We need a small self-driving robot that carries spray liquid between vine rows and feeds it to our three spray heads. The growers we work with have steep plots where a tractor can't go, and today someone walks them with a knapsack. It has to carry 100 L at 1 m/s and work three hours on a charge. The tightest rows are 900 mm apart, so keep it under 750 mm wide, and it must turn inside a 1.2 m circle at the row's end. Hail nets hang down to 1.65 m. Leave 110 mm under the belly for clods. Long rows climb 7 degrees, with short pitches of 15. If the power dies on 20 degrees with a full tank it must stay put, yet two people must be able to push a dead robot out of the row. Empty, it may weigh 120 kg. People fill it from cans, so the opening should be no higher than 1.1 m.

The navigation kit is chosen: a 16-channel lidar (103 mm across, 72 high), a 150 mm survey antenna with a 5/8-11 thread, and a receiver, router, radio, power unit and two computers, each on a 100 x 160 mm footprint with four M4 holes 75 mm apart. The spray heads are a separate project. Give each its own liquid line, up to 2.5 L/min, plus signals, and 12 V at up to 35 A for all their fans together. It lives outdoors, gets rained on and hosed down, and needs a stop button that kills drive and pumps.

We'll build about five a year. Our shop does sheet metal and machining, with two fitters, and there is no money for moulds or dies. Try to keep material and bought parts under 20,000 euros a robot.

**Design reasoning**

**What a full tank on a slope asks**

I size everything for the brief's limit: 120 kg empty plus 100 kg of liquid, so 220 kg or 2,158 N. I take 0.08 for rolling on soft soil and a tyre radius of 165 mm. Level ground then asks 2,158 × 0.08 × 0.165 / 2 = 14 N m a side. Seven degrees asks 36 N m and fifteen asks 60 N m.

The turn at the row's end decides more than the hills do. With steered front wheels at 40 degrees and a 512 mm wheelbase, the middle of the rear axle runs on a radius of 610 mm and the outer front corner sweeps about 2.3 m. That fails the 1.2 m circle. So the wheels don't steer: each side is driven as one, and the robot turns on the spot by skidding. The bumper tips then sweep 1.07 m. The price is torque. At a friction of 0.8, a side needs 0.8 × 1,079 N × 512/756 (wheelbase over the diagonal between wheels) × 0.165 m = 96 N m, and with rolling 110.

**Two motors, four wheels**

I could put a motor at each wheel. But on rough ground one wheel may carry its side's whole grip, so each motor would need nearly the full peak, and I would pay for four gearmotors, four brakes and four drivers. The cost aim settles it: one gearmotor a side, with a belt to each wheel.

The gearmotor is a bought 24 V, 300 W unit with a 79:1 planetary box. Its motor gives 0.62 N m lasting and 2 N m peak; through 79:1 at 77 % that is 38 and 120 N m, against the 36 and 110 needed. At 4,600 rpm the wheels turn at 58 rpm, which is 1 m/s. A spring-applied 1 N m brake on the motor holds 79 N m a side, or 957 N at the ground: 26 degrees at 220 kg. It shuts when current fails. One pull knob behind the battery door opens both brakes by cable so that the robot can be pushed, and its contact stops the robot from driving like that.

The belts are short of room. The belly sits at 126 mm, so the axles lie only 36 mm above the floor sheet. A 24-tooth pulley of 8 mm pitch puts the belt's back 32 mm from the axle. A 28-tooth one needs 37 mm and hits the floor. On the small pulley the peak pulls 120 / 0.0306 = 3.9 kN through one belt, so I choose 21 mm belts with carbon cords. I set 2 kN in every strand, so that the slack side stays tight at the peak. Two jack screws lift each motor's 12 mm plate to tension both belts at once, which saves idlers.

An overhung pulley would lever that pull onto the bearings, so each axle pulley runs between two of them, 81.5 mm apart: a 6205 at the side plate and a 6204 in a welded boss. Welding moves sheet metal, so the boss and the side plate's hole for the 6205's housing are finished in line afterwards. The axles are C45, turned, with a shaft seal against mud.

**Where 100 litres can sit**

The tub is welded from laser-cut and folded 5052 aluminium: 5 mm sides that carry the axles, and a 3 mm floor. Motors fill its middle and batteries its rear, so the liquid goes above the deck. A tank moulded to fit would need a mould for five robots a year. I buy a sprayer maker's 100 L polyethylene tank and shape a folded 2.5 mm bed to its floor and keel. Four folded 4 mm supports carry it. The tank's middle lies behind theirs, so each rear one takes about 330 N; at the lip's edge, that would give 3 mm galvanised sheet 330 × 36 / 126 mm³ = 94 MPa in the bend, at rest, and up to about 160 across the web's cable hole. Such sheet may yield at 140, so they are 4 mm S355, galvanised after folding: 160 × 9 / 16 = 90 MPa, which leaves room for jolts.

The pumps and their electronics could stand beside the tank, which would let it sit lower, but only 69 mm are left between it and the deck's edge, and the converter and the board's box are 80 wide. They go underneath, which lifts the tank's floor to 495 mm and costs stability. In return the suction is flooded and the filling neck still ends at 975 mm. A guard rail of 28 mm stainless tube in stock clamps runs round the tank and needs no welding.

Liquid falls from the keel to a three-way valve outside the rear skirt, then through a bowl filter and a manifold to three 12 V diaphragm pumps, one for each head. Self-sealing couplings and two electrical sockets at the rear take the heads. A printed nylon gutter leads drips out beside the tub.

**Lidar and antenna**

The electronics stand in front of the tank in two boxes, wide below and narrow above. A welded box would be stiffer, but computers and radios get replaced over the years, so I use 30 mm slotted profile with screwed 2 mm panels and shelves. The lidar's base is at 1,007 mm, just above the tank lid at 1,003. It stands under a roof on four blade-shaped posts, edge-on to it so that they hide little. The mast puts the antenna above everything, at 1,476 mm.

**Power, cables and water**

Driving and brakes take about 290 W on level soil, pumps 120 and electronics 80. Three hours to 10 % charge left is 490 × 3 / 0.9 = 1,633 Wh. Two lithium packs of 25.2 V and 35 Ah hold 1,764 Wh and weigh 7.8 kg. Lead-acid at 35 Wh/kg would weigh 50 kg.

The stop button opens a contactor that feeds both the drivers and the sprayer's 12 V converter. Leads to the tower run under the deck in clips and up a duct behind the units. Pump-bay leads cross the deck in a sealed gland. Foam seals close the tub under the deck, and the battery door laps its window on a foam ring.

The bumpers must take the robot's own push, 2 × 120 / 0.165 = 1,455 N. At the end of the straight, 78 mm outside a bracket, that gives about 235 MPa at the drilled holes. S235 would have no reserve, so the tube is S355. The same push on a swept tip, 162 mm out, gives 235 × 162 / 78 = 488 MPa and will bend it. That stays open: it needs a larger tube or brackets farther out.

**Building and reaching it**

The tub is welded, bored and coated. Motors go in from above with their belts; each axle slides in from outside, through its slack belt, as a finished cartridge. Then come electrics, covers, deck, tower, pump bay and tank, and the wheels last. In service, with the side skirts off, four bolts and a hose clip free the drained tank and open the pump bay. The packs lift out through the rear door.

**Against the brief**

- Width: met, 676 mm over the tyres, of 750. Height: met, 1,476 mm, of 1,650. Turning circle: met by size, 1.07 m of 1.2 without the contact strips. Its torque isn't shown, as 110 of 120 N m rests on a guessed friction: to be tested before the gearmotors are settled, also on a slope, which takes some of the torque. Belly: met on firm ground, 126 mm for the 110 asked, and 119 under the axle housings beside it; where the tyres' lugs sink in, it is about 12 mm less. The housings then miss with 107, so their flanges must be cut flat below, and the loaded tyres' squash must be worked out. Filling height: met, 975 mm, of 1,100.
- Payload and speed: 100 L, met by calculation at rest, to be tested on rough ground. 1 m/s, met by calculation on level soil; uphill on a low battery, to be tested; missed with a full tank down steep pitches, where the speed is capped; whether the growers can work so has yet to be asked.
- Empty mass: estimated at 95 to 110 kg, or 103 to 118 with four packs. Their housing, the contact strips and the other changes come on top and may pass the limit of 120, so the masses must be added up before the tub is released, and the robot is to be weighed.
- Climbing: 7 degrees isn't shown: it is within the lasting rating by only 2 N m at the mass limit, and rolling at 0.092 instead of my 0.08 uses them up. The soil's drag and the motors' heat in the closed tub must be worked out; if they ask more, the gearmotors must grow. 15 degrees needs the motors' short-time rating, so how long a pitch they bear is to be tested.
- Holding on 20 degrees: met by calculation at a standstill; to be tested for a power failure while driving. The brakes hold to 26, and I estimate that the full robot tips backward at about 24. An emergency stop or a power failure downhill at 1 m/s may start to lift the upper wheels at about 15 degrees, so steep rows need less speed or less liquid. The navigation computer must cap the speed there by the measured slope; stops on a tether have to show the cap. The tank has no baffles, so try it half full too.
- Pushing a dead robot: missed on a slope, to be tested on level soil. With the brakes released, level soil asks 2,158 × 0.08 = 173 N, plus what it takes to turn the gearboxes backward. Chock the wheels first on a slope. A lever on the rear guard rail that shuts the brakes when let go must replace the knob and take over its contact, or 220 kg can run away; its mount and the cables' way up from the tub must be worked out.
- Three hours: missed in full work. On level soil the packs last 3.2 h without the heads' fans; these add 470 W, which leaves about 1.7 h at full power, and climbing shortens both. Then the packs are changed. It takes four: 3,528 × 0.9 / 960 = 3.3 h on level soil; their room and the climbs must be worked out.
- Flow: the pumps are rated 3 L/min; 2.5 at the heads' pressure is to be tested.
- Signals and 12 V at 35 A for the heads: met, with one shared socket for the signals and one for the fans; the converter's 50 A also cover the pumps' 9.
- Navigation kit: met, with six places of 100 x 160 mm and M4 holes 75 mm apart, a 105 mm seat for the 103 mm lidar and a 5/8-11 stud for the antenna.
- Stop button: met by one that kills drive and pumps, but missed for safe reach: it is at the rear and 330 mm above the ground, so one must stoop. Each end needs one at hand height, and each bumper a contact strip that stops its 1,455 N push; their places, mounts and leads must be worked out. The turning circle leaves a strip (1.2 − 1.07) / 2 = 0.065 m, but from 1 m/s the brakes need 220 / (2 × 957) = 0.115 m. So the navigation computer must slow the robot to 0.2 m/s when the lidar sees someone within 2 m. Neither is a rated safety device, so what stops the robot if one fails must be worked out. Down 15 degrees the slope takes 2,158 × 0.259 = 559 N of the brakes' 957 and leaves 398. The robot then needs 220 × 0.2² / (2 × 398) = 0.011 m, which leaves 0.054 m, or 0.27 s, for strip and brakes to act, less what the motors' rotors add; a dummy, standing and crouching, on level ground and downhill, has to show whether that is enough.
- Rain and hosing: missed at the tower, whose IP54 vent stops splashes but no jet, and whose floor has open air slots; both need baffles. The rest is to be tested on seals, door and gutter.
- Cost: not costed; parts and material must be priced against the 20,000 euros. The stock tank, two motors in place of four, stock profile and clamps, and no moulds serve it. Who welds, bends tube and prints nylon must be settled with the shop.

Two more things to try: the belts' tension after the first hours, and the upper box, which may ring near the motors' 77 turns a second.

The model that follows still lacks the brake lever, the stop buttons at hand height, the contact strips, the room for four packs, the stronger bumpers, the flats on the axle housings and the tower's baffles. Next:

1. Lever, buttons and strips: no release without them, nor before the tests have set the speed cap and shown that the slowing near people is enough.
2. Room for the packs: settle it before the tub is released.
3. Bumpers, housings' flats and baffles: draw them before these parts are made.

design.py (build123d, millimetres) builds the pieces and their assembly, and ends with product, the parts list, where each made piece names the folder of its shop programs. Its other words: bodies: what moves as one, the first standing still; joins: how the copies of a body hold; joints: a tree, each at 0 in the pose drawn; couples: gears, screws, belts and cables; rolls: how it runs on the floor; cables: drawn only; order: each copy with the way it comes from, and how far; show: about six seconds of the product at work; along: threaded on before the wire is fixed; carries: the load of its use; yearly: how many are made in a year; spec: the ratings, loads, sizes and flows of such a product; drives: what moves each axis; tools: tool points with their payload; tolerances: datums, sizes and fits that matter, by piece. Part 1 of 5:

FILE: design.py
"""Vineyard spraying robot: a four-wheel skid-steer base, an electronics tower and a 100 L tank in a tube cradle.

Sizes are in the robot's own frame: the origin is on the floor amid the wheels, the tower end is the front (-x), and the left side is -y.
STANCE turns the whole robot so that its front looks along -y.
"""
import math
from contextlib import contextmanager
from itertools import pairwise

from build123d import *


UP, DOWN = (0, 0, 1), (0, 0, -1)
FRONT, REAR = (-1, 0, 0), (1, 0, 0)
LEFT, RIGHT = (0, -1, 0), (0, 1, 0)
SIDES = (-1, 1)
STANCE = Rot(0, 0, 90)
STANDING = (Align.CENTER, Align.CENTER, Align.MIN)
HANGING = (Align.CENTER, Align.CENTER, Align.MAX)
CLEAR = {3: 3.4, 4: 4.5, 5: 5.5, 6: 6.6, 8: 9}  # clearance holes by thread
CLINCH = {4: (5.4, 7.9, 2), 5: (6.4, 8.7, 2), 6: (8.7, 11, 4)}  # self-clinching nuts by thread: hole, body, height
CLINCH_HOLE = {d: hole for d, (hole, _, _) in CLINCH.items()}

# Wheels
WHEELBASE, TRACK, TYRE_D, TYRE_W = 512, 556, 330, 120
AXLE_X, AXLE_Z = WHEELBASE / 2, TYRE_D / 2
LUGS = 14  # on each side of the tread
LUG_ROWS = [(59.5, 0, 20, 126, 146), (55, 0.6, 19, 126, 153), (46, 3, 15, 138, 159), (33, 8.5, 13, 143, 163), (18, 15.5, 13, 147, 165), (5, 22.5, 13, 148, 165), (-5, 28.5, 13, 148, 165)]  # from the middle, angle, width, root and tip radius
BEAD_D, RIM_W, RIM_D, RIM_T, RIM_BEND = 152.4, 100, 177, 3, 6  # 6 inch bead seat
HUB_PLATE_D, HUB_PLATE_T, HUB_BORE = 92, 10, 16
PILOT_D = HUB_BORE - 0.1
WHEEL_PCD, RIM_PCD = 40, 74
RIM_RING_BORE, RIM_RING_T = 58, 5  # backs the inner half against the air
VALVE_HOLE, VALVE_UP, VALVE_R = 10, 17, 56
WHEEL_TURNS, TYRE_TURNS = (135, 255, 30, 195), (13, 18, 5, 20)  # front left, rear left, front right, rear right

# Axle cartridge, measured outward from the tyre's middle. The pulley runs between the two bearings
OUTER_BORE, OUTER_D, OUTER_W, OUTER_RING = 25, 52, 15, 33.6  # 6205-2RS, over the side plate
INNER_BORE, INNER_D, INNER_W, INNER_RING = 20, 47, 14, 28.6  # 6204-2RS, in the axle wall
BALL_D, RACE_DEEP, BALL_PLAY = 7.9, 1.3, 0.05
JOURNAL_D, STUB_D = OUTER_BORE + 0.01, INNER_BORE + 0.01  # k5
SEAT_D, BOSS_BORE = OUTER_D - 0.02, INNER_D + 0.02  # N7 holds the outer bearing; the inner one floats in H7
FLANGE_D, FLANGE_T, SHOULDER_D = 56, 10, 32
OUTER_BEARING, SPACER_L, SPACER_D, SPACER_BORE, SPACER_EDGE = -72, 11, 32, 25.2, 0.4
AXLE_PULLEY_W, COLLAR_T, COLLAR_BORE = 50, 6, 20.2
PULLEY_AT = OUTER_BEARING - SPACER_L - AXLE_PULLEY_W
INNER_BEARING = PULLEY_AT - COLLAR_T - INNER_W
PULLEY_SEAT_D, AXLE_END, AXLE_TAP = OUTER_BORE, INNER_BEARING + 1, 20
AXLE_KEY, MOTOR_KEY = (40, 8, 7, 4, 3.3), (45, 6, 6, 3.5, 2.8)  # DIN 6885: length, width, height, depth in the shaft and in the hub
KEY_AT = PULLEY_AT + AXLE_PULLEY_W / 2
CAP_D, CAP_T, CAP_SINK = 27, 7, 18
HOUSING_D, HOUSING_FLANGE, HOUSING_NOSE_D, HOUSING_END = 92, 10, 58, -49
SEAL_D, SEAL_W = 45, 7  # DIN 3760 AS, 32 x 45 x 7
SPIGOT_D, SPIGOT_L, HOUSING_PCD, HOUSING_SCREW_TURN = 62, 13, 80, 30  # the screws lie so many degrees off the level, clear of the floor's weld
CIRCLIP_T, CIRCLIP_GROOVE_D, CIRCLIP_GROOVE_W = 2, 55, 2.15  # DIN 472, 52 x 2
BOSS_D, BOSS_COLLAR_D, BOSS_OVER, BOSS_LEAD, LINE_BORE_STOCK = 58, 62, 2, 1, 1  # the holes of side plate and boss are finished in line after welding, by so much a side

# Belt drive, 8M: each side's gearmotor drives the nearer wheel by a short belt and the other by a long one
BELT_PITCH, BELT_W, BELT_BACK, BELT_LAND = 8, 21, 1.55, 0.69
BELT_TOOTH = [(1.1, 3.15), (2.2, 1.9), (2.7, 0)]  # half a tooth: along the belt, depth
BELT_TEETH, BELT_Y = {"Short belt": 80, "Long belt": 100}, {"Short belt": 157.5, "Long belt": 182.5}
PULLEY_TEETH, PULLEY_FLANGE_D, PULLEY_FLANGE_T, MOTOR_PULLEY_W = 24, 66, 1.5, 25
PITCH_R = PULLEY_TEETH * BELT_PITCH / (2 * math.pi)
BELT_SPAN = {name: (teeth - PULLEY_TEETH) * BELT_PITCH / 2 for name, teeth in BELT_TEETH.items()}
MOTOR_X = (BELT_SPAN["Long belt"] ** 2 - BELT_SPAN["Short belt"] ** 2) / (2 * WHEELBASE)
MOTOR_Z = AXLE_Z + math.sqrt(BELT_SPAN["Short belt"] ** 2 - (AXLE_X - MOTOR_X) ** 2)
GEARMOTOR_STAGES = [(80, 98), (78, 116), (56, 28), (40, 14)]  # diameter and length of gearbox, motor, brake and encoder
MOTOR_PILOT, MOTOR_PCD, MOTOR_SHAFT_D, MOTOR_SHAFT_L, MOTOR_KEY_AT, MOTOR_SINK = 50, 65, 22, 63, 38, 13.6
TERMINAL_BOX, TERMINAL_UP, MOTOR_SOCKETS = (30, 50), 60, {"encoder": 170, "motor": 186, "brake": 202}  # behind the face
MOUNT_T, MOUNT_X, MOUNT_UP, MOUNT_EDGE, MOUNT_WINDOW = 12, 100, 42, 11, (46, 70, 52)  # the window: place, length, height
MOUNT_SCREWS = [(u * MOUNT_X, v * MOUNT_UP) for u in SIDES for v in SIDES]  # from the bay's middle, at the motor's height
MOUNT_TOP = MOUNT_UP + MOUNT_EDGE
JACK_X, JACK_L, JACK_EAR, PAD_L, PAD_Z = 126, 45, 16, 20, 248  # two jack screws lift the motor's plate off pads on the wall
MOUNT_SLOT, MOUNT_DROP, MOUNT_RISE = 11, 16, 4  # let down, the motor slackens both belts by 3 mm or more

# Hand release of the brakes: a knob behind the battery door pulls both levers by Bowden cables
BRAKE_AT, BRAKE_LEAN, BRAKE_REACH, BRAKE_LUG_AT, BRAKE_LUG_T = 228, 35, 70, 200, 5  # behind the motor's face; degrees off the upright; to the cable
RELEASE_Y, RELEASE_Z, RELEASE_L, RELEASE_THREAD, RELEASE_SWITCH, RELEASE_ROD, RELEASE_PULL = 100, 318, 113, 15, (24, 40), 10, 10
BOWDEN_D, BOWDEN_WIRE, BOWDEN_OFF, BOWDEN_BEND = 5, 1.5, 3, 40

# Tub
TUB_HALF, BELLY, TUB_TOP = 212, 126, 358
NOSE_X, NOSE_LOW, NOSE_HIGH, TOP_X = 403, 173, 242, 270
CHIN_X = NOSE_X - (NOSE_LOW - BELLY)
SIDE_T, FLOOR_T, COVER_T = 5, 3, 2
INSIDE, FLOOR_Z, FLOOR_RIM = TUB_HALF - SIDE_T, BELLY + FLOOR_T, 237
BAY_FRONT, BAY_REAR = -146, 146
WALL_Y, WALL_T, WALL_TOP, WALL_GAP, WALL_TAB_X = 132, 5, 306, 86, -70  # the outer face; the gap passes the gearbox
WALL_WINDOW = (-48, 220, 60, 120)  # x, z, length, height
WALL_CORNER = (34, 27)  # cut away at the top, for the spanner on the jack screws
AXLE_WALL_Y, AXLE_WALL_T, AXLE_WALL_TOPS, AXLE_WALL_STEP, AXLE_WALL_TAB_X = 130, 3, (210, 246), 278, 190  # the inner face; low at the bulkhead, high at the nose
AXLE_WALL_WINDOW = (187, 169, 50, 48)  # x, z, length, height
DRAIN_X, DRAIN_Y, DRAIN_D = 335, 120, 6
BULKHEAD_T, BULKHEAD_FOOT, BULKHEAD_NOTCH, BULKHEAD_TOPS = 3, 140, 240, (WALL_TOP, 354)
BULKHEAD_WINDOWS = ((164, 200, 44), (192, 140, 96))  # front and rear: height of the middle, width, height
TAB_Y, TAB_W = 50, 24  # off the middle, so that a bulkhead goes in one way only
NOSE_BAR_H, NOSE_BAR_T = 30, 12
LEDGE_X, LEDGE_PLAY, TUB_SEAL_T, TUB_SEAL_H = 246, 0.5, 20, 28  # the covers' top edges turn in and carry a foam seal
DOOR_SEAL_W, DOOR_SEAL_T, DOOR_GAP = 9, 3, 2  # the gasket round the window, free and squeezed
CLEAT, CLEAT_L, CLEAT_FROM = 12, 150, 14
COVER_SCREWS = (26, 89, 152)  # down the slope
CHIN_SCREW_Y = 199
DOOR_FROM, DOOR_TO, DOOR_HALF, DOOR_LAP, DOOR_LIP = 12, 164, 120, 10, 8  # the window
DOOR_RISE = 23  # the door comes off at this angle, under the gutter and over the bumper
DOOR_APRON_HALF, DOOR_APRON_Z = 95, 205  # the door is folded down over the nose, between the bumper's brackets
LATCH_AT, LATCH_Y, LATCH_D = 62, 84, 19
PAWL_L, PAWL_TURN = 50, 31  # shut, the pawls point down the slope, and bear at the middle of the gasket
PLATE_Y, PLATE_W, PLATE_FROM, PLATE_TO, PLATE_T = 155, 46, 18, 162, 1
STOP_AT, KEY_SWITCH_AT, POWER_AT, GAUGE_AT = 42, 86, 44, 108  # down the slope
PLATE_SCREW = (135, -16)  # on the stop plate
STOP_HOLE, SWITCH_HOLE, GAUGE_HOLE = 22.3, 19.2, (60, 20)
STOP_DEPTH, SWITCH_DEPTH, GAUGE_DEPTH = 47, 32, 18  # behind the panel
BUMPER_D, BUMPER_WALL, BUMPER_X, BUMPER_Z = 25, 2.5, 482.5, 222
BUMPER_STRAIGHT, BUMPER_BEND_R, BUMPER_SWEEP, BUMPER_TIP = 370, 75, 28, 55
BRACKET_Y, BRACKET_W, BRACKET_H, SADDLE = 107, 20, 25, 4
BRACKET_TAPS, BUMPER_ACCESS = (20, 16), 11  # lengths of the M8 and the M6 thread; the hole that the screw's head passes
BRACKET_L = BUMPER_X - BUMPER_D / 2 + SADDLE - (NOSE_X - COVER_T)
RAIL, CROSS_RAIL_X, RAIL_Y, RAIL_L = 20, 233, 202, 536

# Battery and the base's electrics
BATTERY_L, BATTERY_W, BATTERY_H, BATTERY_PLAY, BATTERY_LEAD_UP, TRAY_T, TRAY_H = 166, 84, 160, 0.5, 137, 2, 30
BATTERY_X, BATTERY_Z = BAY_REAR + BULKHEAD_T, FLOOR_Z + TRAY_T
STRAP_W, STRAP_T, STRAP_STUD_X, STRAP_STUD_Z, STRAP_END, BUCKLE_Z = 25, 1.5, 336, 262, 11, 250
CONTROL_W, CONTROL_H, CONTROL_Y, CONTROL_Z, BOARD_T, STANDOFF_L = 100, 100, -152, 300, 1.6, 12
CONTROL_HOLES = [(u, v) for u in (-45, 45) for v in (-45, 45)]
CONTROL_PLUGS = {"tower": (-28, 42), "serial": (-6, 42), "left command": (11, 42), "right command": (28, 42), "left brake": (42, 24), "right brake": (42, 12), "contactor": (42, -2),
                 "supply": (-42, -8), "stop": (-28, -42), "key": (-14, -42), "power": (-3, -42), "display": (11, -42)}
SIGNAL_GROMMET, POWER_GROMMET = (-68, 324), (105, 160)  # y, z in the rear bulkhead
DRIVER_Y, DRIVER_Z, DRIVER_SIZE, DRIVER_GRID, DRIVER_SOCKETS = 48, 245, (80, 90, 30), 50, {"command": -24, "motor": 0, "encoder": 24}
CONTACTOR_Y, CONTACTOR_Z, CONTACTOR_D, CONTACTOR_L, CONTACTOR_EAR = 165, 298, 48, 52, 34
FUSES_X, FUSES_Z, FUSES_EAR, EAR_T = 342, 197, 40, 3  # on the right axle wall, behind the door
FUSE_BOX, PACK_SOCKETS = (68, 62, 36), [(-18, 8), (16, 16)]  # length, height, depth; sockets: along it, off the wall
CHARGE_AT, CHARGE_SUNK, CHARGE_BOX, CHARGE_EAR, CHARGE_EAR_DEEP = 128, 26, (52, 62, 38), 34, 55  # on the left axle wall: down the slope, and under it; its mouth faces the door
CHARGE_MOUTH, CHARGE_OFF = (37, 16, 20), 26  # length, width, depth; off the wall

# Deck
DECK_FRONT, DECK_REAR, DECK_HALF, DECK_T = -380, 276, 295, 6
DECK_SUNK = 1.5  # the heads lie this deep, so that the screws fill their slot nuts
DECK_SINK = 11.2 + 2 * DECK_SUNK
DECK_Z = TUB_TOP + RAIL + DECK_T
DECK_BOLTS = [(end * CROSS_RAIL_X, side * RAIL_Y) for end in SIDES for side in SIDES]
DECK_SCREWS = [(end * 80, side * RAIL_Y) for end in SIDES for side in SIDES]
TOWER_GROMMET, BAY_GLAND, BAY_GLAND_D = (-284, 0), (200, -96), 32
BAY_GLAND_LEADS = {"supply": (0, -5, 8), "link": (0, 7, 4)}  # x, y, diameter
DECK_WINDOW = (-322, 82, 84, 108)  # x, y, length, width; under the tower's base plate
LOOM_Z, LOOM_SLOT, LOOM_SLIT = TUB_TOP + RAIL / 2, (22, 8), 1.5

# P-clips that hold the loom under the deck
CLIP_X = (-190, 60)
P_CLIP_D = 10  # diameter of the cable, pipe or hose that it holds
P_CLIP_W = 12  # width of the steel band
P_CLIP_T = 0.8  # thickness of the band
P_CLIP_LINER = 1.5  # thickness of the rubber under the band
P_CLIP_BEND = 1.5  # inner radius of the upper leg's bend
P_CLIP_HOLE = 5.3  # screw hole
P_CLIP_HX = 13.0  # from the bundle's axis to the screw
P_CLIP_END = 19.0  # from the bundle's axis to the legs' end
P_CLIP_RUN = 5.34  # straight rubber on the lower leg
P_CLIP_ARC = 285  # how far the rubber goes round the loop
P_CLIP_WIDE = 14.4  # width over the rubber
CLIP_UP, CLIP_LEGS = P_CLIP_D / 2 + P_CLIP_LINER + P_CLIP_T, 2 * P_CLIP_T + 0.2

# A larger P-clip holds each motor's body to a rib on the floor
STAY_AT, STAY_W, STAY_DOWN, STAY_EDGE, STAY_HOLE = 148, 20, 52, 10, 8.4  # behind the motor's face; the band's width; from the motor's axis to the screw, and on to the legs' end
STAY_R = GEARMOTOR_STAGES[1][0] / 2 + P_CLIP_LINER + P_CLIP_T
RIB_T, RIB_H, RIB_X = 3, 20, MOTOR_X + STAY_R - CLIP_LEGS  # its outer face

# Tower
POST, POST_FRONT, POST_REAR, LOWER_POST_Y, UPPER_POST_Y, POST_TAP = 30, -425, -250, 199, 113, 20
TOWER_X, TOWER_L = (POST_FRONT + POST_REAR) / 2, POST_REAR - POST_FRONT + POST
LOWER_TOP, UPPER_TOP, BASE_PLATE_T, MIDDLE_PLATE_T, PANEL_T, TOP_PLATE_T = 699, 1000, 4, 6, 2, 15
BASE_Z, BAR_Z, MID_Z = DECK_Z + BASE_PLATE_T, DECK_Z + POST, LOWER_TOP - MIDDLE_PLATE_T
BASE_FRONT, BAR_SCREW_Y, SCREW_IN, SCREW_UNDER = -446, 270, 16, 12
BAR_HOLES = [(LOWER_POST_Y, -1, 6, 11, 9.2), (BAR_SCREW_Y, 1, 5, 10, 11)]  # y, from below or above, thread, counterbore and its depth
BASE_SCREWS = [(x, side * 150) for x in (-362, -290) for side in SIDES]
LEG_X, LEG_L, LEG_W, LEG_Z = -424, 40, 20, BUMPER_Z + BRACKET_H / 2
SHELF_T, SHELF_RIM, SHELF_SCREW_UP, LOWER_SHELVES, UPPER_SHELVES = 2, 26, 16, (424, 486, 596), (786, 874)
UNIT_X, UNIT_L, UNIT_W, UNIT_GRID, DUCT_X, DUCT_HALF = -360, 100, 160, 75, -294, 76  # VESA 75
UNITS = {"Radio": (LOWER_SHELVES[0] + SHELF_T, 30), "Power unit": (LOWER_SHELVES[1] + SHELF_T, 70), "Router": (LOWER_SHELVES[2] + SHELF_T, 45),
         "Vision computer": (LOWER_TOP, 56), "Navigation computer": (UPPER_SHELVES[0] + SHELF_T, 56), "GNSS receiver": (UPPER_SHELVES[1] + SHELF_T, 42)}  # floor, height
TOWER_LEADS = [("Power unit", "Radio", -66, 4), ("Power unit", "Router", -54, 4), ("Power unit", "Vision computer", -42, 5), ("Power unit", "Navigation computer", -30, 5),
               ("Power unit", "GNSS receiver", -18, 4), ("Router", "Vision computer", 30, 5), ("Router", "Navigation computer", 42, 5), ("Radio", "GNSS receiver", 54, 4),
               ("Navigation computer", "GNSS receiver", 66, 4)]  # from, to, y, diameter
OUTSIDE_LEADS = {"supply": ("Power unit", -6), "serial": ("Navigation computer", 6), "lidar supply": ("Power unit", 66), "lidar data": ("Router", -6), "network": ("Router", 66),
                 "aerial": ("Radio", 18), "antenna": ("GNSS receiver", 6), "sprayer": ("Vision computer", -66)}  # unit, y
INTERFACE_Y, INTERFACE_SIZE, INTERFACE_SOCKETS = 130, (UNIT_L, 64, 32), {"supply": -20, "data": 0, "lidar": 20}  # the lidar's box, beside the router
INTERFACE_SCREWS = [(end * UNIT_GRID / 2, 0) for end in SIDES]
DAM_L, DAM_W, DAM_WALL, DAM_H = 198, 192, 10, 12  # keeps the water on the middle plate from computer and duct
VENT_Z, VENT_HOLE, VENT_RIM, LOUVRES = 835, (140, 50), 6, 5
ENTRY_Z, ENTRY_D, ENTRY_LEADS = 962, 40, {"lidar": (-6, 0, 6), "aerial": (11, 0, 3), "antenna": (6, -7, 4)}  # y, height, diameter

# Lidar, roof and aerials
LIDAR_X, LIDAR_D, LIDAR_SUNK, LIDAR_BANDS, LIDAR_PINS = -327, 103, 8, (19, 38, 15), 88.9  # base, window, cap
LIDAR_Z = UPPER_TOP + TOP_PLATE_T - LIDAR_SUNK
LIDAR_SEAT_D, DRAIN_W, TOP_HEAD_D, TOP_COUNTERBORE = LIDAR_D + 2, 16, 11, 7
ROOF_L, ROOF_W, ROOF_T, ROOF_Z = 174, 210, 15, 1122
POCKET_DEEP, POCKET_R = 12, 8  # top plate and roof are hollowed from below
TOP_POCKETS = [(-83, 0, 47, 116), *((-10, side * 99, 135, 46) for side in SIDES), *((73, side * 36, 26, 44) for side in SIDES)]  # x, y, length, width
ROOF_POCKETS = [(-50, 0, 58, 68), (43, 0, 72, 68), (0, -70, 68, 56)]
BLADE_FROM, BLADE_W, BLADE_T, BLADE_SCREWS, BLADE_TAP = 58, 45, 8, (66, 95), 12
BLADE_H = ROOF_Z - ROOF_T - UPPER_TOP - TOP_PLATE_T
MAST, MAST_Y, MAST_L, MAST_TAP = 40, 67, 266, 20
ADAPTER_D, ADAPTER_H, ANTENNA_THREAD, ANTENNA_PITCH = 30, 27, 15.875, 2.309  # 5/8-11 UNC
ANTENNA_D, ANTENNA_H, ANTENNA_Z, PLUG_Y = 150, 61, ROOF_Z + MAST_L + ADAPTER_H, 36
WHIP_X, WHIP_Y, WHIP_H = -335, 3, 233
CAP_AT = (-343, 138, 1372)
ROD_X, ROD_Z, ROD_OUT, ROD_D, ROD_H = -390, 770, 20, 13, 170  # the router's aerial, on the right panel

# Cradle: 28 mm lean pipe with pressed steel joints
TUBE_D, TUBE_WALL, JOINT_T, JOINT_L, JOINT_RING, JOINT_BOLT, TUBE_GAP = 28, 1, 2.3, 64, 38, 24, 31
CRADLE_Z, CRADLE_Y, CRADLE_FRONT, CRADLE_REAR, UPRIGHT_X = 689, 268, -216, 349, (-129, 190)
FOOT_L, FOOT_W, FOOT_T, FOOT_SCREWS, FOOT_BOLT = 80, 36, 3, 58, 21
UPRIGHT_Z = DECK_Z + FOOT_BOLT + TUBE_GAP - JOINT_BOLT
UPRIGHT_L, SIDE_RAIL_L, END_RAIL_L = CRADLE_Z - TUBE_GAP - UPRIGHT_Z, CRADLE_REAR - CRADLE_FRONT - 2 * TUBE_GAP, 2 * (CRADLE_Y - TUBE_GAP)

# Tank: rows of height above its floor, front, rear, half width and corner radius
TANK_Z, TANK_WALL = 495, 4.5
TANK_ROWS = [(0, -183, 327, 226, 44), (184, -188, 328, 231, 46), (214, -203, 338, 258, 54), (425, -192, 331, 238, 54)]
TANK_TOP_R, TANK_FLOOR_R, KEEL_HALF, KEEL_DEEP = 48, 30, 118, 25
BAND_UP, BAND_FRONT, BAND_REAR, BAND_HALF, BAND_RAMP = 5, -86, 60, 110, 11
BADGE_X, BADGE_Z, BADGE_D = -14, 330, 132
TICK_X, TICK_L, TICKS = 186, 40, (109, 296, 370)
LID_X, NECK_D, NECK_FLARE, NECK_TOP, MOUTH_D = -20, 206, 14, 480, 160
GASKET_T, GASKET_GAP = 2.5, 2  # the lid's seal, free and squeezed
LID_D, LID_SKIRT, LID_DOME, LID_RIBS, LID_THREAD, LID_PITCH, NECK_THREAD_L = 222, 44, 14, 10, 208, 6, 18
OUTLET_X, OUTLET_BOSS_D, OUTLET_BOSS_H, INSERT_BOSS_D, INSERT_BOSS_H, INSERT_L = 30, 30, 6, 26, 20, 15

# Pump bay
SKIRT_FRONT, SKIRT_REAR, SKIRT_HALF, SKIRT_H, SKIRT_T, SKIRT_RETURN, SKIRT_FOOT = -229, 343, 236, 110, 2, 24, 26
SKIRT_X, SKIRT_SCREWS = (SKIRT_FRONT + SKIRT_REAR) / 2, [(x, 221) for x in (-190, 0, 190)]  # from the skirt's middle
BACK_X, BACK_SCREWS = DECK_REAR, [(263, y) for y in (-138, -52, 52, 138)]  # the rear skirt is set in, so that a palm reaches the stop button
GUTTER_LEFT, GUTTER_RIGHT, GUTTER_W, GUTTER_WALL, GUTTER_FLOOR, GUTTER_FALL, GUTTER_RIM = -104, 225, 50, 2, 373, 3.5, 389
GUTTER_LIP, GUTTER_BACK, GUTTER_SCREW_Z, GUTTER_SCREW_Y, GUTTER_LUG = 5.5, 393, 398, (-90, 80, 190), 14
SUPPORT_X, SUPPORT_Y, SUPPORT_W, SUPPORT_T, SUPPORT_TOP, SUPPORT_FOOT, SUPPORT_HOLE, SUPPORT_HOLE_UP = (-130, 205), 164, 84, 4, 36, 28, 35, 46
SUPPORT_SCREWS, TANK_BOLT_X, TANK_BOLT_HOLE = [(17, -20), (17, 20)], -19, 11  # the wide holes let the tank grow in the sun
BED_FRONT, BED_REAR, BED_HALF, BED_T, BED_SLOT = -160, 290, SUPPORT_Y + SUPPORT_W / 2, 2.5, (100, 44)
PUMP_X, PUMP_PITCH, PUMP_GLAND, SUCTION_Z, DELIVERY_Z, LINE_Y = -90, 70, 75, 410, 448, 35
PUMP_SCREWS = [(x, y) for x in (-100, -55) for y in (-29, 29)]
MANIFOLD_X, MANIFOLD_EAR = -5, 98
VALVE_OUT, VALVE_HALF, VALVE_BORE, BALL_R, LEVER_L, ELBOW_UP, ELBOW_R, STUB_L = 20, 24, 8, 8, 34, 22, 9, 12
FILTER_D, FILTER_HALF, BOWL_THREAD, BOWL_PITCH, BOWL_THREAD_L, BOWL_L = 40, 12, 32, 2, 8, 44
SOCKET_BORE, SOCKET_L, SOCKET_DEEP, SOCKET_PLAY = 19, 20, 14, 2  # the filter's spigot turns and slides in a socket on the valve
SPIGOT_RING, SPIGOT_GROOVE_W, SPIGOT_GROOVE_AT = (15, 2.5), 3.3, 32.5  # O-ring 15 x 2.5
DRAIN_L = 26
PIPE_THREAD, PIPE_PITCH, PIPE_THREAD_L = 16.662, 1.337, 9  # G3/8
CONVERTER_X, CONVERTER_Y, CONVERTER_SIZE = 15, -162, (200, 80, 78)
CONVERTER_SCREWS = [(x, y) for x in (-108, 108) for y in (-30, 30)]
BOX_X, BOX_Y, BOX_L, BOX_W, BOX_H, BOX_WALL, BOX_PORT_UP, BOSS_H = 12, 160, 180, 80, 66, 3, 40, 8
BOX_RIM, BOX_LUG_D, BOX_FOOT, BOX_GASKET_T, BOX_GASKET_GAP = 2, 8, 21, 3, 2  # the gasket, free and squeezed
BOX_SCREWS = [(end * (BOX_L / 2 + BOX_FOOT - 7), side * 28) for end in SIDES for side in SIDES]
BOX_LID_SCREWS = [(k * (BOX_L / 2 - 12), side * (BOX_W / 2 + BOX_RIM + BOX_LUG_D / 2)) for k in (-1, 0, 1) for side in SIDES]
BOX_GLANDS = {"Pump gland": {"pump 1": (-7, 0, 4), "pump 2": (0, 0, 4), "pump 3": (7, 0, 4)},
              "Supply gland": {"supply": (-6, 0, 7), "link": (6, -4, 4), "heads": (4, 6, 6)}}  # y, height, diameter
BREATHER_D, BREATHER_T, BREATHER_HOLE = 12, 0.5, 4
SPRAYER_L, SPRAYER_W = 110, 64
SPRAYER_HOLES = [(u, v) for u in (-50, 50) for v in (-27, 27)]
SPRAYER_PLUGS = {"pump 1": (-46, -14), "pump 2": (-46, 0), "pump 3": (-46, 14), "supply": (46, -12), "link": (46, 11), "heads": (20, 25)}
GLAND_UP, GLANDS = 45, {"supply": -22, "fans": 0, "board": 22}
HOSE_WALL, HOSE_BEND, EAR_CLIP_W, WORM_HOUSING, HOSE_SQUEEZE = 2.5, 80, 7, (10, 16, 8), 0.4
COUPLING_HOLE, HEAD_SOCKET_Z, FAN_SOCKET_Y, FAN_SOCKET_D = 16.2, DECK_Z + SUPPORT_HOLE_UP, 112, 25


# Helpers

def at(x, y, z, axis=UP, along=None):
    """A place whose z points along axis."""
    return Plane((x, y, z), x_dir=along, z_dir=axis).location


def ring(diameter, count=4, start=0):
    """Points on a pitch circle."""
    return [(diameter / 2 * math.cos(a), diameter / 2 * math.sin(a)) for a in (math.radians(start + k * 360 / count) for k in range(count))]


def square(pitch, x=0, y=0):
    return [(x + u * pitch / 2, y + v * pitch / 2) for u in SIDES for v in SIDES]


def drill(places, diameter, depth):
    """Holes that run down from each place."""
    with Locations(*places):
        Cylinder(diameter / 2, depth, align=HANGING, mode=Mode.SUBTRACT)


def holes(points, diameter):
    """Round holes in the sketch at hand."""
    with Locations(*points):
        Circle(diameter / 2, mode=Mode.SUBTRACT)


def inset(points, by):
    """The line that runs to the left of the given one."""
    ways = [(Vector(b) - Vector(a)).normalized() for a, b in pairwise(points)]
    normals = [Vector(-w.Y, w.X) for w in ways]
    mitres = [normals[0], *((a + b) / (1 + a.dot(b)) for a, b in pairwise(normals)), normals[-1]]
    return [(p[0] + by * m.X, p[1] + by * m.Y) for p, m in zip(points, mitres)]


def folded(points, thickness, radius=None):
    """Section of a folded sheet that lies to the left of the line; radius is that of the bends' inside."""
    radius, other = radius or thickness, inset(points, thickness)
    with BuildSketch() as strip:
        Polygon(*points, *other[::-1], align=None)
        for a, b, c, twin in zip(points, points[1:], points[2:], other[1:]):
            turns_left = (Vector(b) - Vector(a)).cross(Vector(c) - Vector(b)).Z > 0
            for corner, outer in ((b, turns_left), (twin, not turns_left)):
                fillet(strip.vertices().sort_by_distance((*corner, 0))[0], radius + thickness * outer)
    return strip.sketch


def turned(points, rounds=()):
    """Half section (radius, z) of a round piece; rounds: (corner, radius)."""
    with BuildSketch() as half:
        Polygon(*points, align=None)
        for corner, radius in rounds:
            fillet(half.vertices().sort_by_distance((*points[corner], 0))[0], radius)
    return Plane.XZ * half.sketch


COVER_LINE = [(CHIN_X, BELLY), (NOSE_X, NOSE_LOW), (NOSE_X, NOSE_HIGH), (TOP_X, TUB_TOP)]
DOWN_SLOPE = Vector(NOSE_X - TOP_X, 0, NOSE_HIGH - TUB_TOP).normalized()
OFF_SLOPE = Vector(-DOWN_SLOPE.Z, 0, DOWN_SLOPE.X)
SLOPE = at(TOP_X, 0, TUB_TOP, OFF_SLOPE, DOWN_SLOPE)  # on the rear cover: x runs down the slope
DOOR_WAY = Vector(1, 0, 0).rotate(Axis.Y, -DOOR_RISE)
TUB_LINE = [(CHIN_X - COVER_T * math.sqrt(2), BELLY), *inset(COVER_LINE, COVER_T)[1:3], (TOP_X - COVER_T / OFF_SLOPE.X, TUB_TOP)]
TUB_SEAL_Z = (TUB_TOP - LEDGE_PLAY - COVER_T + DECK_Z) / 2
CHIN_SCREWS = [at((CHIN_X + NOSE_X) / 2, side * CHIN_SCREW_Y, (BELLY + NOSE_LOW) / 2, (1, 0, -1), RIGHT) for side in SIDES]
HOUSING_SCREWS = ring(HOUSING_PCD, 2, HOUSING_SCREW_TURN) + ring(HOUSING_PCD, 2, -HOUSING_SCREW_TURN)
CHARGER = SLOPE * at(CHARGE_AT, -AXLE_WALL_Y, -CHARGE_SUNK, RIGHT, REAR)  # its y points into the tub
CHARGER_SCREWS = [CHARGER * Pos(end * CHARGE_EAR, CHARGE_EAR_DEEP) for end in SIDES]
FUSES = at(FUSES_X, AXLE_WALL_Y, FUSES_Z, LEFT, REAR)
FUSES_SCREWS = [FUSES * Pos(0, end * FUSES_EAR) for end in SIDES]
BRAKE = Rot(0, 0, BRAKE_LEAN) * Pos(0, 0, -BRAKE_AT)  # on the gearmotor: the lever turns about its x
HALF_TURN = Rot(0, 0, 180)
ENDS = (HALF_TURN, Location())  # front and rear; left and right
AXLE_FACE = TUB_HALF - TRACK / 2  # the side plate, seen from the tyre's middle
BLADE_PLACES = [Rot(0, 0, 45 + 90 * k) for k in range(4)]
BLADE_HOLES = [point for r in BLADE_SCREWS for point in ring(2 * r, 4, 45)]
LOWER_POSTS = [(x, side * LOWER_POST_Y) for x in (POST_FRONT, POST_REAR) for side in SIDES]
UPPER_POSTS = [(x, side * UPPER_POST_Y) for x in (POST_FRONT, POST_REAR) for side in SIDES]
LEG_SCREWS = [(LEG_X + end * LEG_L / 4, side * BRACKET_Y) for side in SIDES for end in SIDES]
PANEL_SCREW_Z = {"lower front": (BASE_Z + SCREW_IN, MID_Z - SCREW_UNDER), "lower rear": (BAR_Z + SCREW_IN, MID_Z - SCREW_UNDER), "upper": (LOWER_TOP + SCREW_IN, UPPER_TOP - SCREW_IN)}
FEET = [(x, side * CRADLE_Y) for side in SIDES for x in UPRIGHT_X]
SUPPORTS = [Pos(x, side * SUPPORT_Y, DECK_Z) * turn for x, turn in zip(SUPPORT_X, ENDS) for side in SIDES]
TANK_BOLTS = [tuple((place * Pos(TANK_BOLT_X, 0)).position)[:2] for place in SUPPORTS]
SKIRTS = [Pos(SKIRT_X, 0, DECK_Z) * turn for turn in ENDS]
PUMPS = [(PUMP_X, k * PUMP_PITCH) for k in (-1, 0, 1)]
HOSE_SEAT, TAIL_X, OUTLET_Z = 1, BACK_X - STUB_L, TANK_Z - KEEL_DEEP - OUTLET_BOSS_H
HOSES = {  # bore, from, to, (y, z) of each
    "Suction hose": (8, PUMP_X + HOSE_SEAT, MANIFOLD_X - 11, [(y, SUCTION_Z) for _, y in PUMPS]),
    "Feed hose": (10, MANIFOLD_X + 11, TAIL_X - HOSE_SEAT, [(LINE_Y, SUCTION_Z)]),
    "Delivery hose": (8, PUMP_X + HOSE_SEAT, TAIL_X - HOSE_SEAT, [(y, DELIVERY_Z) for _, y in PUMPS]),
}
TANK_HOSE = [(OUTLET_X + ELBOW_R + HOSE_SEAT, OUTLET_Z - ELBOW_UP), (TAIL_X - HOSE_SEAT, SUCTION_Z)]  # x, z of its ends
DECK_TAPS = {  # thread, holes
    "bar": (5, [(POST_REAR, side * BAR_SCREW_Y) for side in SIDES]),
    "tower": (5, BASE_SCREWS),
    "clips": (5, [(x, P_CLIP_HX) for x in CLIP_X]),
    "feet": (5, [(x + end * FOOT_SCREWS / 2, y) for x, y in FEET for end in SIDES]),
    "supports": (5, [tuple((place * Pos(*p)).position)[:2] for place in SUPPORTS for p in SUPPORT_SCREWS]),
    "back": (4, BACK_SCREWS),
    "bay": (4, [*((x + u, y + v) for x, y in PUMPS for u, v in PUMP_SCREWS), *((MANIFOLD_X, side * MANIFOLD_EAR) for side in SIDES),
                *((CONVERTER_X + u, CONVERTER_Y + v) for u, v in CONVERTER_SCREWS), *((BOX_X + u, BOX_Y + v) for u, v in BOX_SCREWS)]),
}


# Tub

def make_side_plate(stock=0):
    """stock: what the axles' holes keep for boring."""
    with BuildPart() as plate:
        with BuildSketch() as outline:
            Polygon(*TUB_LINE, *((-x, z) for x, z in TUB_LINE[::-1]), align=None)
            fillet(outline.vertices(), FLOOR_T + 4)
            for end in SIDES:
                holes([(end * AXLE_X, AXLE_Z)], SPIGOT_D - 2 * stock)
                holes([(end * AXLE_X + u, AXLE_Z + v) for u, v in HOUSING_SCREWS], CLINCH_HOLE[6])
                holes([(end * CROSS_RAIL_X, TUB_TOP - RAIL / 2)], CLEAR[5])
        extrude(amount=SIDE_T)
    return plate.part


def make_floor():
    half = [*TUB_LINE[:2], (TUB_LINE[1][0], FLOOR_RIM)]
    with BuildPart() as floor:
        extrude(Plane.XZ * folded([*((-x, z) for x, z in half[::-1]), *half], FLOOR_T, 4), amount=INSIDE, both=True)
        drill([at(end * NOSE_X, side * BRACKET_Y, BUMPER_Z, (end, 0, 0)) for end in SIDES for side in SIDES], CLEAR[8], 10)
        drill([(STRAP_STUD_X, 0, FLOOR_Z)], 5, FLOOR_T)  # pressed stud
        drill([(end * DRAIN_X, side * DRAIN_Y, FLOOR_Z) for end in SIDES for side in SIDES], DRAIN_D, FLOOR_T)  # drains
        drill([turn * place for turn in ENDS for place in CHIN_SCREWS], CLINCH_HOLE[4], COVER_T + FLOOR_T + 1)
        with Locations(*[(x, TAB_Y, BELLY) for x in (BAY_FRONT - BULKHEAD_T / 2, BAY_REAR + BULKHEAD_T / 2)]):  # slots for the bulkheads' tabs
            Box(BULKHEAD_T + 0.4, TAB_W + 0.4, FLOOR_T, align=STANDING, mode=Mode.SUBTRACT)
        with Locations(*[turn * Pos(WALL_TAB_X, WALL_Y - WALL_T / 2, BELLY) for turn in ENDS]):  # and for those of the drive walls
            Box(TAB_W + 0.4, WALL_T + 0.4, FLOOR_T, align=STANDING, mode=Mode.SUBTRACT)
        with Locations(*[turn * Pos(RIB_X - RIB_T / 2, TAB_Y, BELLY) for turn in ENDS]):  # of the ribs
            Box(RIB_T + 0.4, TAB_W + 0.4, FLOOR_T, align=STANDING, mode=Mode.SUBTRACT)
        with Locations(*[(end * AXLE_WALL_TAB_X, side * (AXLE_WALL_Y + AXLE_WALL_T / 2), BELLY) for end in SIDES for side in SIDES]):  # and of the axle walls
            Box(TAB_W + 0.4, AXLE_WALL_T + 0.4, FLOOR_T, align=STANDING, mode=Mode.SUBTRACT)
    return floor.part


def bulkhead(top, window):
    # Across the tub, with room for the belts at its foot
    half = [(BULKHEAD_FOOT, FLOOR_Z), (BULKHEAD_FOOT, BULKHEAD_NOTCH), (INSIDE, BULKHEAD_NOTCH), (INSIDE, top)]
    with BuildSketch() as outline:
        Polygon(*half, *((-y, z) for y, z in half[::-1]), align=None)
        fillet([v for v in outline.vertices() if abs(v.Y - BULKHEAD_NOTCH) < 1 and abs(v.X) < INSIDE - 1], 8)
        with Locations((TAB_Y, FLOOR_Z)):
            Rectangle(TAB_W, FLOOR_T - 0.5, align=(Align.CENTER, Align.MAX))
        with Locations((0, window[0])):
            RectangleRounded(*window[1:], 15, mode=Mode.SUBTRACT)
    return outline.sketch


def make_front_bulkhead():
    # Carries the motor drivers and takes their heat
    with BuildPart() as plate:
        with BuildSketch():
            add(bulkhead(BULKHEAD_TOPS[0], BULKHEAD_WINDOWS[0]))
            for side in SIDES:
                holes(square(DRIVER_GRID, side * DRIVER_Y, DRIVER_Z), CLEAR[4])
        extrude(amount=BULKHEAD_T)
    return plate.part


def make_rear_bulkhead():
    with BuildPart() as plate:
        with BuildSketch():
            add(bulkhead(BULKHEAD_TOPS[1], BULKHEAD_WINDOWS[1]))
            holes([(CONTROL_Y + u, CONTROL_Z + v) for u, v in CONTROL_HOLES], 4.2)
            holes([(CONTACTOR_Y, CONTACTOR_Z + end * CONTACTOR_EAR) for end in SIDES], CLINCH_HOLE[5])
            holes([SIGNAL_GROMMET, POWER_GROMMET], 40)
            holes([(0, STRAP_STUD_Z)], 5)
            holes([(RELEASE_Y, RELEASE_Z)], SWITCH_HOLE)
            with Locations((0, BATTERY_Z + BATTERY_H + 2)):  # the battery's strap passes here
                SlotOverall(STRAP_W + 9, 6, mode=Mode.SUBTRACT)
        extrude(amount=BULKHEAD_T)
    return plate.part


def make_nose_bar():
    # Carries the bumper's loads to the side plates
    with BuildPart() as bar:
        Box(NOSE_BAR_T, 2 * INSIDE, NOSE_BAR_H, align=(Align.MAX, Align.CENTER, Align.CENTER))
        drill([at(0, side * BRACKET_Y, 0, REAR) for side in SIDES], CLEAR[8], NOSE_BAR_T)
    return bar.part


def make_cleat():
    with BuildPart() as cleat:
        Box(CLEAT_L, CLEAT, CLEAT, align=HANGING)
        drill([(s - CLEAT_FROM - CLEAT_L / 2, 0) for s in COVER_SCREWS], 4, CLEAT)
    return cleat.part


def make_drive_wall():
    # Welded to floor and bulkheads; the gearmotor's plate slides up and down on it
    x, z, length, height = WALL_WINDOW
    with BuildPart() as wall:
        with BuildSketch():
            with Locations((0, FLOOR_Z)):
                Rectangle(BAY_REAR - BAY_FRONT, WALL_TOP - FLOOR_Z, align=(Align.CENTER, Align.MIN))
            with Locations((WALL_TAB_X, FLOOR_Z)):
                Rectangle(TAB_W, FLOOR_T - 0.5, align=(Align.CENTER, Align.MAX))
            with Locations((MOTOR_X, MOTOR_Z - MOUNT_DROP - GEARMOTOR_STAGES[0][0] / 2)):
                RectangleRounded(WALL_GAP, WALL_TOP, WALL_GAP / 2 - 3, align=(Align.CENTER, Align.MIN), mode=Mode.SUBTRACT)
            with Locations(*[(u, MOTOR_Z + v + (MOUNT_RISE - MOUNT_DROP) / 2) for u, v in MOUNT_SCREWS]):
                SlotCenterToCenter(MOUNT_DROP + MOUNT_RISE, MOUNT_SLOT, rotation=90, mode=Mode.SUBTRACT)
            with Locations((x, z)):
                RectangleRounded(length, height, 15, mode=Mode.SUBTRACT)
            with Locations((BAY_FRONT, WALL_TOP), (BAY_REAR, WALL_TOP)):
                RectangleRounded(*(2 * size for size in WALL_CORNER), 8, mode=Mode.SUBTRACT)
        extrude(amount=WALL_T)
    return wall.part


def make_jack_pad():
    # Welded to the drive wall
    with BuildPart() as pad:
        Box(PAD_L, MOUNT_T, MOUNT_T, align=(Align.CENTER, Align.MIN, Align.MAX))
    return pad.part


STAY_Y, STAY_Z = WALL_Y - STAY_AT, MOTOR_Z - STAY_DOWN


def make_motor_rib():
    # Welded to the floor from one drive wall to the other. Its lug takes the motor's clip
    with BuildPart() as rib:
        with BuildSketch() as outline:
            with Locations((0, FLOOR_Z)):
                Rectangle(2 * (WALL_Y - WALL_T), RIB_H, align=(Align.CENTER, Align.MIN))
            with Locations((STAY_Y, FLOOR_Z)):
                Rectangle(STAY_W + 4, STAY_Z + STAY_EDGE - FLOOR_Z, align=(Align.CENTER, Align.MIN))
            fillet([v for v in outline.vertices() if abs(v.X - STAY_Y) < STAY_W], 8)
            with Locations((TAB_Y, FLOOR_Z)):
                Rectangle(TAB_W, FLOOR_T - 0.5, align=(Align.CENTER, Align.MAX))
            holes([(STAY_Y, STAY_Z)], CLINCH_HOLE[5])
        extrude(amount=RIB_T)
    return rib.part


MOTOR_SCREWS = [(u - MOTOR_X, v) for u, v in ring(MOTOR_PCD, 4, 45)]


def make_motor_plate():
    # It carries the belts' pull to the wall's ends. Jack screws in its ears pull both belts tight before the four screws are done up
    place, length, height = MOUNT_WINDOW
    with BuildPart() as plate:
        with BuildSketch() as outline:
            Rectangle(2 * (MOUNT_X + MOUNT_EDGE), 2 * MOUNT_TOP)
            with Locations((0, MOUNT_TOP)):
                Rectangle(2 * JACK_X + JACK_EAR, JACK_EAR, align=(Align.CENTER, Align.MAX))
            fillet(outline.vertices(), 2)
            with Locations((place, 0)):
                RectangleRounded(length, height, 15, mode=Mode.SUBTRACT)
            holes([(-MOTOR_X, 0)], MOTOR_PILOT + 0.4)
            holes(MOUNT_SCREWS, 8)
        extrude(amount=MOUNT_T)
        with Locations(*[(u, v, MOUNT_T) for u, v in MOTOR_SCREWS]):
            CounterSinkHole(CLEAR[6] / 2, MOTOR_SINK / 2, counter_sink_angle=90)
        drill([at(end * JACK_X, MOUNT_TOP, MOUNT_T / 2, RIGHT) for end in SIDES], 6, JACK_EAR)
    return plate.part

def make_axle_wall():
    # Welded to floor, bulkhead and nose bar, in line with the drive wall. It carries the axle's inner bearing, and behind the door the fuse box or the charge socket
    front, rear, chin = BAY_REAR + BULKHEAD_T, NOSE_X - COVER_T - FLOOR_T - NOSE_BAR_T, CHIN_X - 2 * FLOOR_T
    low, high = AXLE_WALL_TOPS
    with BuildPart() as wall:
        with BuildSketch() as outline:
            Polygon((front, FLOOR_Z), (chin, FLOOR_Z), (rear, FLOOR_Z + rear - chin), (rear, high), (AXLE_WALL_STEP, high), (AXLE_WALL_STEP, low), (front, low), align=None)
            fillet([v for v in outline.vertices() if v.X > front + 1 and v.Y > low - 1], 6)
            with Locations((AXLE_WALL_TAB_X, FLOOR_Z)):
                Rectangle(TAB_W, FLOOR_T - 0.5, align=(Align.CENTER, Align.MAX))
            with Locations(AXLE_WALL_WINDOW[:2]):
                RectangleRounded(*AXLE_WALL_WINDOW[2:], 15, mode=Mode.SUBTRACT)
            holes([(AXLE_X, AXLE_Z)], BOSS_D + 0.3)
            holes([(DRAIN_X - 2 * DRAIN_D, FLOOR_Z)], 2 * DRAIN_D)  # lets water through to the drain
            holes([(place.position.X, place.position.Z) for place in FUSES_SCREWS + CHARGER_SCREWS], CLINCH_HOLE[5])
        extrude(amount=AXLE_WALL_T)
    return wall.part


def on_slope(s):
    """x, z of the point that lies so far down the rear slope."""
    return TOP_X + s * DOWN_SLOPE.X, TUB_TOP + s * DOWN_SLOPE.Z


def cover():
    with BuildPart() as sheet:
        extrude(Plane.XZ * folded([(CHIN_X + 2, BELLY + 2), *COVER_LINE[1:3], on_slope(3)], COVER_T), amount=TUB_HALF, both=True)
        ledge = [on_slope(DOOR_FROM), on_slope(-LEDGE_PLAY / DOWN_SLOPE.Z), (LEDGE_X, TUB_TOP - LEDGE_PLAY)]  # between the side plates, under the rails
        extrude(Plane.XZ * folded(ledge, COVER_T), amount=INSIDE - LEDGE_PLAY, both=True)
        drill([SLOPE * Pos(s, side * (INSIDE - CLEAT / 2)) for s in COVER_SCREWS for side in SIDES], CLEAR[4], COVER_T)
        drill(CHIN_SCREWS, CLEAR[4], COVER_T)
        with BuildSketch(Plane.YZ.offset(NOSE_X)):  # the bumper's brackets pass here
            with Locations(*[(side * BRACKET_Y, BUMPER_Z) for side in SIDES]):
                RectangleRounded(BRACKET_W + 2, BRACKET_H + 2, 1)
        extrude(amount=-COVER_T, mode=Mode.SUBTRACT)
    return sheet.part


def make_front_cover():
    return cover()


def make_rear_cover():
    with BuildPart() as sheet:
        add(cover())
        with BuildSketch(Plane(SLOPE)):
            with Locations(((DOOR_FROM + DOOR_TO) / 2, 0)):
                RectangleRounded(DOOR_TO - DOOR_FROM, 2 * DOOR_HALF, 1)
            with Locations((STOP_AT, -PLATE_Y)):
                Circle(STOP_HOLE / 2)
            with Locations((KEY_SWITCH_AT, -PLATE_Y), (POWER_AT, PLATE_Y)):
                Circle(SWITCH_HOLE / 2)
            with Locations((GAUGE_AT, PLATE_Y)):
                RectangleRounded(*GAUGE_HOLE, 1)
            with Locations((PLATE_SCREW[0], PLATE_SCREW[1] - PLATE_Y)):
                Circle(CLINCH_HOLE[4] / 2)
        extrude(amount=-COVER_T, mode=Mode.SUBTRACT)
    return sheet.part


def tub_seal():
    # Closes the slot between a cover's ledge and the deck, which squeezes it by a quarter
    with BuildSketch() as outline:
        RectangleRounded(2 * RAIL_Y - RAIL, TUB_SEAL_H, 1)
    return outline.sketch


def make_front_seal():
    with BuildPart() as seal:
        with BuildSketch():
            add(tub_seal())
            with Locations((0, LOOM_Z - TUB_SEAL_Z)):
                SlotOverall(*LOOM_SLOT, mode=Mode.SUBTRACT)
                Rectangle(LOOM_SLIT, TUB_SEAL_H, align=(Align.CENTER, Align.MIN), mode=Mode.SUBTRACT)  # the leads are laid in through it
        extrude(amount=TUB_SEAL_T)
    return seal.part


def make_rear_seal():
    with BuildPart() as seal:
        extrude(tub_seal(), amount=TUB_SEAL_T)
    return seal.part


def make_door_seal():
    # One closed ring, stuck on the cover round its window; the door squeezes it by a third
    length, width = DOOR_TO - DOOR_FROM, 2 * DOOR_HALF
    with BuildPart() as seal:
        with BuildSketch():
            with Locations(((DOOR_FROM + DOOR_TO) / 2, 0)):
                RectangleRounded(length + 2 * DOOR_SEAL_W, width + 2 * DOOR_SEAL_W, 3)
                RectangleRounded(length, width, 1, mode=Mode.SUBTRACT)
        extrude(amount=DOOR_SEAL_T)
    return seal.part


def make_battery_door():
    """It laps the cover's window all round, and its apron sheds the water over the nose."""
    top, knee, drop = DOOR_FROM - DOOR_LAP, math.hypot(NOSE_X - TOP_X, TUB_TOP - NOSE_HIGH), NOSE_HIGH - DOOR_APRON_Z
    line = inset([(top, 0), (knee, 0), (knee - drop * DOWN_SLOPE.Z, -drop * DOWN_SLOPE.X)], DOOR_GAP)
    with BuildPart() as door:
        extrude(Plane.XZ * folded([(DOOR_FROM, DOOR_GAP), *line[1:]], COVER_T), amount=DOOR_APRON_HALF, both=True)
        with BuildSketch(Plane.XY.offset(DOOR_GAP)):
            with Locations((top, 0)):
                RectangleRounded(DOOR_TO + DOOR_LAP - top, 2 * (DOOR_HALF + DOOR_LAP), 3, align=(Align.MIN, Align.CENTER))
        extrude(amount=COVER_T)
        drill([(LATCH_AT, side * LATCH_Y, DOOR_GAP + COVER_T) for side in SIDES], LATCH_D + 0.2, COVER_T)
    return door.part


def make_door_pan():
    # Bonded under the door, which it stiffens and locates in the window. The lower lip is tucked in along the way that the door comes off
    top, bottom, tuck = DOOR_FROM + 0.5, DOOR_TO + 0.5, DOOR_WAY.dot(DOWN_SLOPE) / DOOR_WAY.dot(OFF_SLOPE)
    with BuildPart() as pan:
        extrude(Plane.XZ * folded([(bottom - (DOOR_LIP + 2 * COVER_T) * tuck, -DOOR_LIP - COVER_T), (bottom, DOOR_GAP), (top, DOOR_GAP), (top, -DOOR_LIP)], COVER_T), amount=DOOR_HALF - 1, both=True)
        drill([(LATCH_AT, side * LATCH_Y, DOOR_GAP) for side in SIDES], LATCH_D + 0.2, COVER_T)
    return pan.part


def switch_plate():
    half, cut = PLATE_W / 2, 18
    with BuildSketch() as outline:
        Polygon((PLATE_FROM, -half), (PLATE_TO - cut, -half), (PLATE_TO, cut - half), (PLATE_TO, half), (PLATE_FROM, half), align=None)
        fillet(outline.vertices(), 3)
    return outline.sketch


def make_stop_plate():
    with BuildPart() as plate:
        with BuildSketch():
            add(switch_plate())
            holes([(STOP_AT, 0)], STOP_HOLE)
            holes([(KEY_SWITCH_AT, 0)], SWITCH_HOLE)
            holes([PLATE_SCREW], CLEAR[4])
        extrude(amount=PLATE_T)
    return plate.part


def make_status_plate():
    with BuildPart() as plate:
        with BuildSketch():
            add(switch_plate())
            mirror(about=Plane.XZ, mode=Mode.REPLACE)
            holes([(POWER_AT, 0)], SWITCH_HOLE)
            with Locations((GAUGE_AT, 0)):
                RectangleRounded(GAUGE_HOLE[0] + 1, GAUGE_HOLE[1] + 1.5, 1, mode=Mode.SUBTRACT)
        extrude(amount=PLATE_T, dir=UP)
    return plate.part


def make_bumper():
    with BuildPart() as bumper:
        with BuildLine() as path:
            Line((0, -BUMPER_STRAIGHT / 2), (0, BUMPER_STRAIGHT / 2))
            for side in SIDES:
                bend = JernArc((0, side * BUMPER_STRAIGHT / 2), (0, side), BUMPER_BEND_R, side * BUMPER_SWEEP)
                Line(bend @ 1, bend @ 1 + (bend % 1) * BUMPER_TIP)
        line = path.wire()
        with BuildSketch(Plane(line @ 0, z_dir=line % 0)):
            Circle(BUMPER_D / 2)
            Circle(BUMPER_D / 2 - BUMPER_WALL, mode=Mode.SUBTRACT)
        sweep(path=line)
        drill([at(BUMPER_D / 2, side * BRACKET_Y, 0, REAR) for side in SIDES], CLEAR[6], BUMPER_D)
        drill([at(BUMPER_D / 2, side * BRACKET_Y, 0, REAR) for side in SIDES], BUMPER_ACCESS, BUMPER_D / 2)
    return bumper.part


BRACKET_LEG_HOLE = -LEG_X + LEG_L / 4 - (NOSE_X - COVER_T)


def make_bumper_bracket():
    with BuildPart() as bracket:
        Box(BRACKET_L, BRACKET_W, BRACKET_H, align=(Align.MIN, Align.CENTER, Align.CENTER))
        with Locations((BRACKET_L - SADDLE + BUMPER_D / 2, 0, 0)):
            Cylinder(BUMPER_D / 2, BRACKET_W, rotation=(90, 0, 0), mode=Mode.SUBTRACT)
        drill([at(0, 0, 0, FRONT)], 8, BRACKET_TAPS[0])
        drill([at(0, 0, 0, FRONT)], 6.8, BRACKET_TAPS[0] + 3)
        drill([at(BRACKET_L, 0, 0, REAR)], 6, SADDLE + BRACKET_TAPS[1])
        drill([at(BRACKET_L, 0, 0, REAR)], 5, SADDLE + BRACKET_TAPS[1] + 3)
        drill([(BRACKET_LEG_HOLE, 0, BRACKET_H / 2)], CLEAR[5], BRACKET_H)
    return bracket.part


SLOTS = {20: (5.2, 1.8, 6.3, 11, 1.5, 4.2), 30: (6.2, 3, 9.2, 16, 2, 5)}  # T-slot profile: mouth, lip, depth, width inside, web, core


def profile(size):
    mouth, lip, deep, wide, web, core = SLOTS[size]
    face, off = size / 2, web / math.sqrt(2)
    half = [(face - deep, face - deep - off), (wide / 2 + off, wide / 2), (face - lip, wide / 2), (face - lip, mouth / 2), (face + 1, mouth / 2)]
    with BuildSketch() as section:
        RectangleRounded(size, size, size / 15)
        with PolarLocations(0, 4):
            Polygon(*((x, -y) for x, y in half), *half[::-1], align=None, mode=Mode.SUBTRACT)
        Circle(core / 2, mode=Mode.SUBTRACT)
        if size == POST:
            holes(square(23), 3.5)
    return section.sketch


def tapped_profile(size, length, thread):
    with BuildPart() as bar:
        extrude(profile(size), amount=length)
        drill([at(0, 0, 0, DOWN), at(0, 0, length)], thread, POST_TAP)
    return bar.part


def make_cross_rail():
    # Sawn to suit the welded tub
    return tapped_profile(RAIL, 2 * INSIDE, 5)


def make_deck_rail():
    with BuildPart() as rail:
        extrude(Plane.YZ * profile(RAIL), amount=RAIL_L / 2, both=True)
        drill([(end * CROSS_RAIL_X, 0, RAIL / 2) for end in SIDES], CLEAR[5], RAIL)
    return rail.part


def make_deck():
    with BuildPart() as deck:
        with BuildSketch():
            with Locations(((DECK_FRONT + DECK_REAR) / 2, 0)):
                RectangleRounded(DECK_REAR - DECK_FRONT, 2 * DECK_HALF, 4)
            with Locations(*[(DECK_WINDOW[0], side * DECK_WINDOW[1]) for side in SIDES]):
                RectangleRounded(*DECK_WINDOW[2:], 15, mode=Mode.SUBTRACT)
            holes([TOWER_GROMMET], 30)
            holes([BAY_GLAND], BAY_GLAND_D + 0.4)
            holes([tuple((place * Pos(*p)).position)[:2] for place in SKIRTS for p in SKIRT_SCREWS], CLEAR[5])
            for thread, points in DECK_TAPS.values():
                holes(points, thread)
        extrude(amount=DECK_T)
        with Locations(*[(x, y, DECK_T) for x, y in DECK_BOLTS + DECK_SCREWS]):
            CounterSinkHole(CLEAR[5] / 2, DECK_SINK / 2, counter_sink_angle=90)
    return deck.part


def make_battery_tray():
    half = BATTERY_L / 2 + BATTERY_PLAY + TRAY_T
    with BuildPart() as tray:
        extrude(Plane.YZ * folded([(-half, TRAY_H), (-half, 0), (half, 0), (half, TRAY_H)], TRAY_T), amount=BATTERY_W - 6, both=True)
    return tray.part


def make_battery_strap():
    # Webbing with an eyelet at each end
    top, end = BATTERY_Z + BATTERY_H, BATTERY_X + 2 * BATTERY_W
    with BuildPart() as strap:
        line = [(BAY_REAR, STRAP_STUD_Z - STRAP_END), (BAY_REAR, top), (end, top), (end, FLOOR_Z), (STRAP_STUD_X + STRAP_END, FLOOR_Z)]
        extrude(Plane.XZ * folded(line, STRAP_T), amount=STRAP_W / 2, both=True)
        with Locations((end + STRAP_T, 0, BUCKLE_Z)):
            Box(8, STRAP_W + 8, 40, align=(Align.MIN, Align.CENTER, Align.CENTER))
        drill([at(BAY_REAR - STRAP_T, 0, STRAP_STUD_Z, FRONT), at(STRAP_STUD_X, 0, FLOOR_Z + STRAP_T)], CLEAR[5], STRAP_T)
    return strap.part
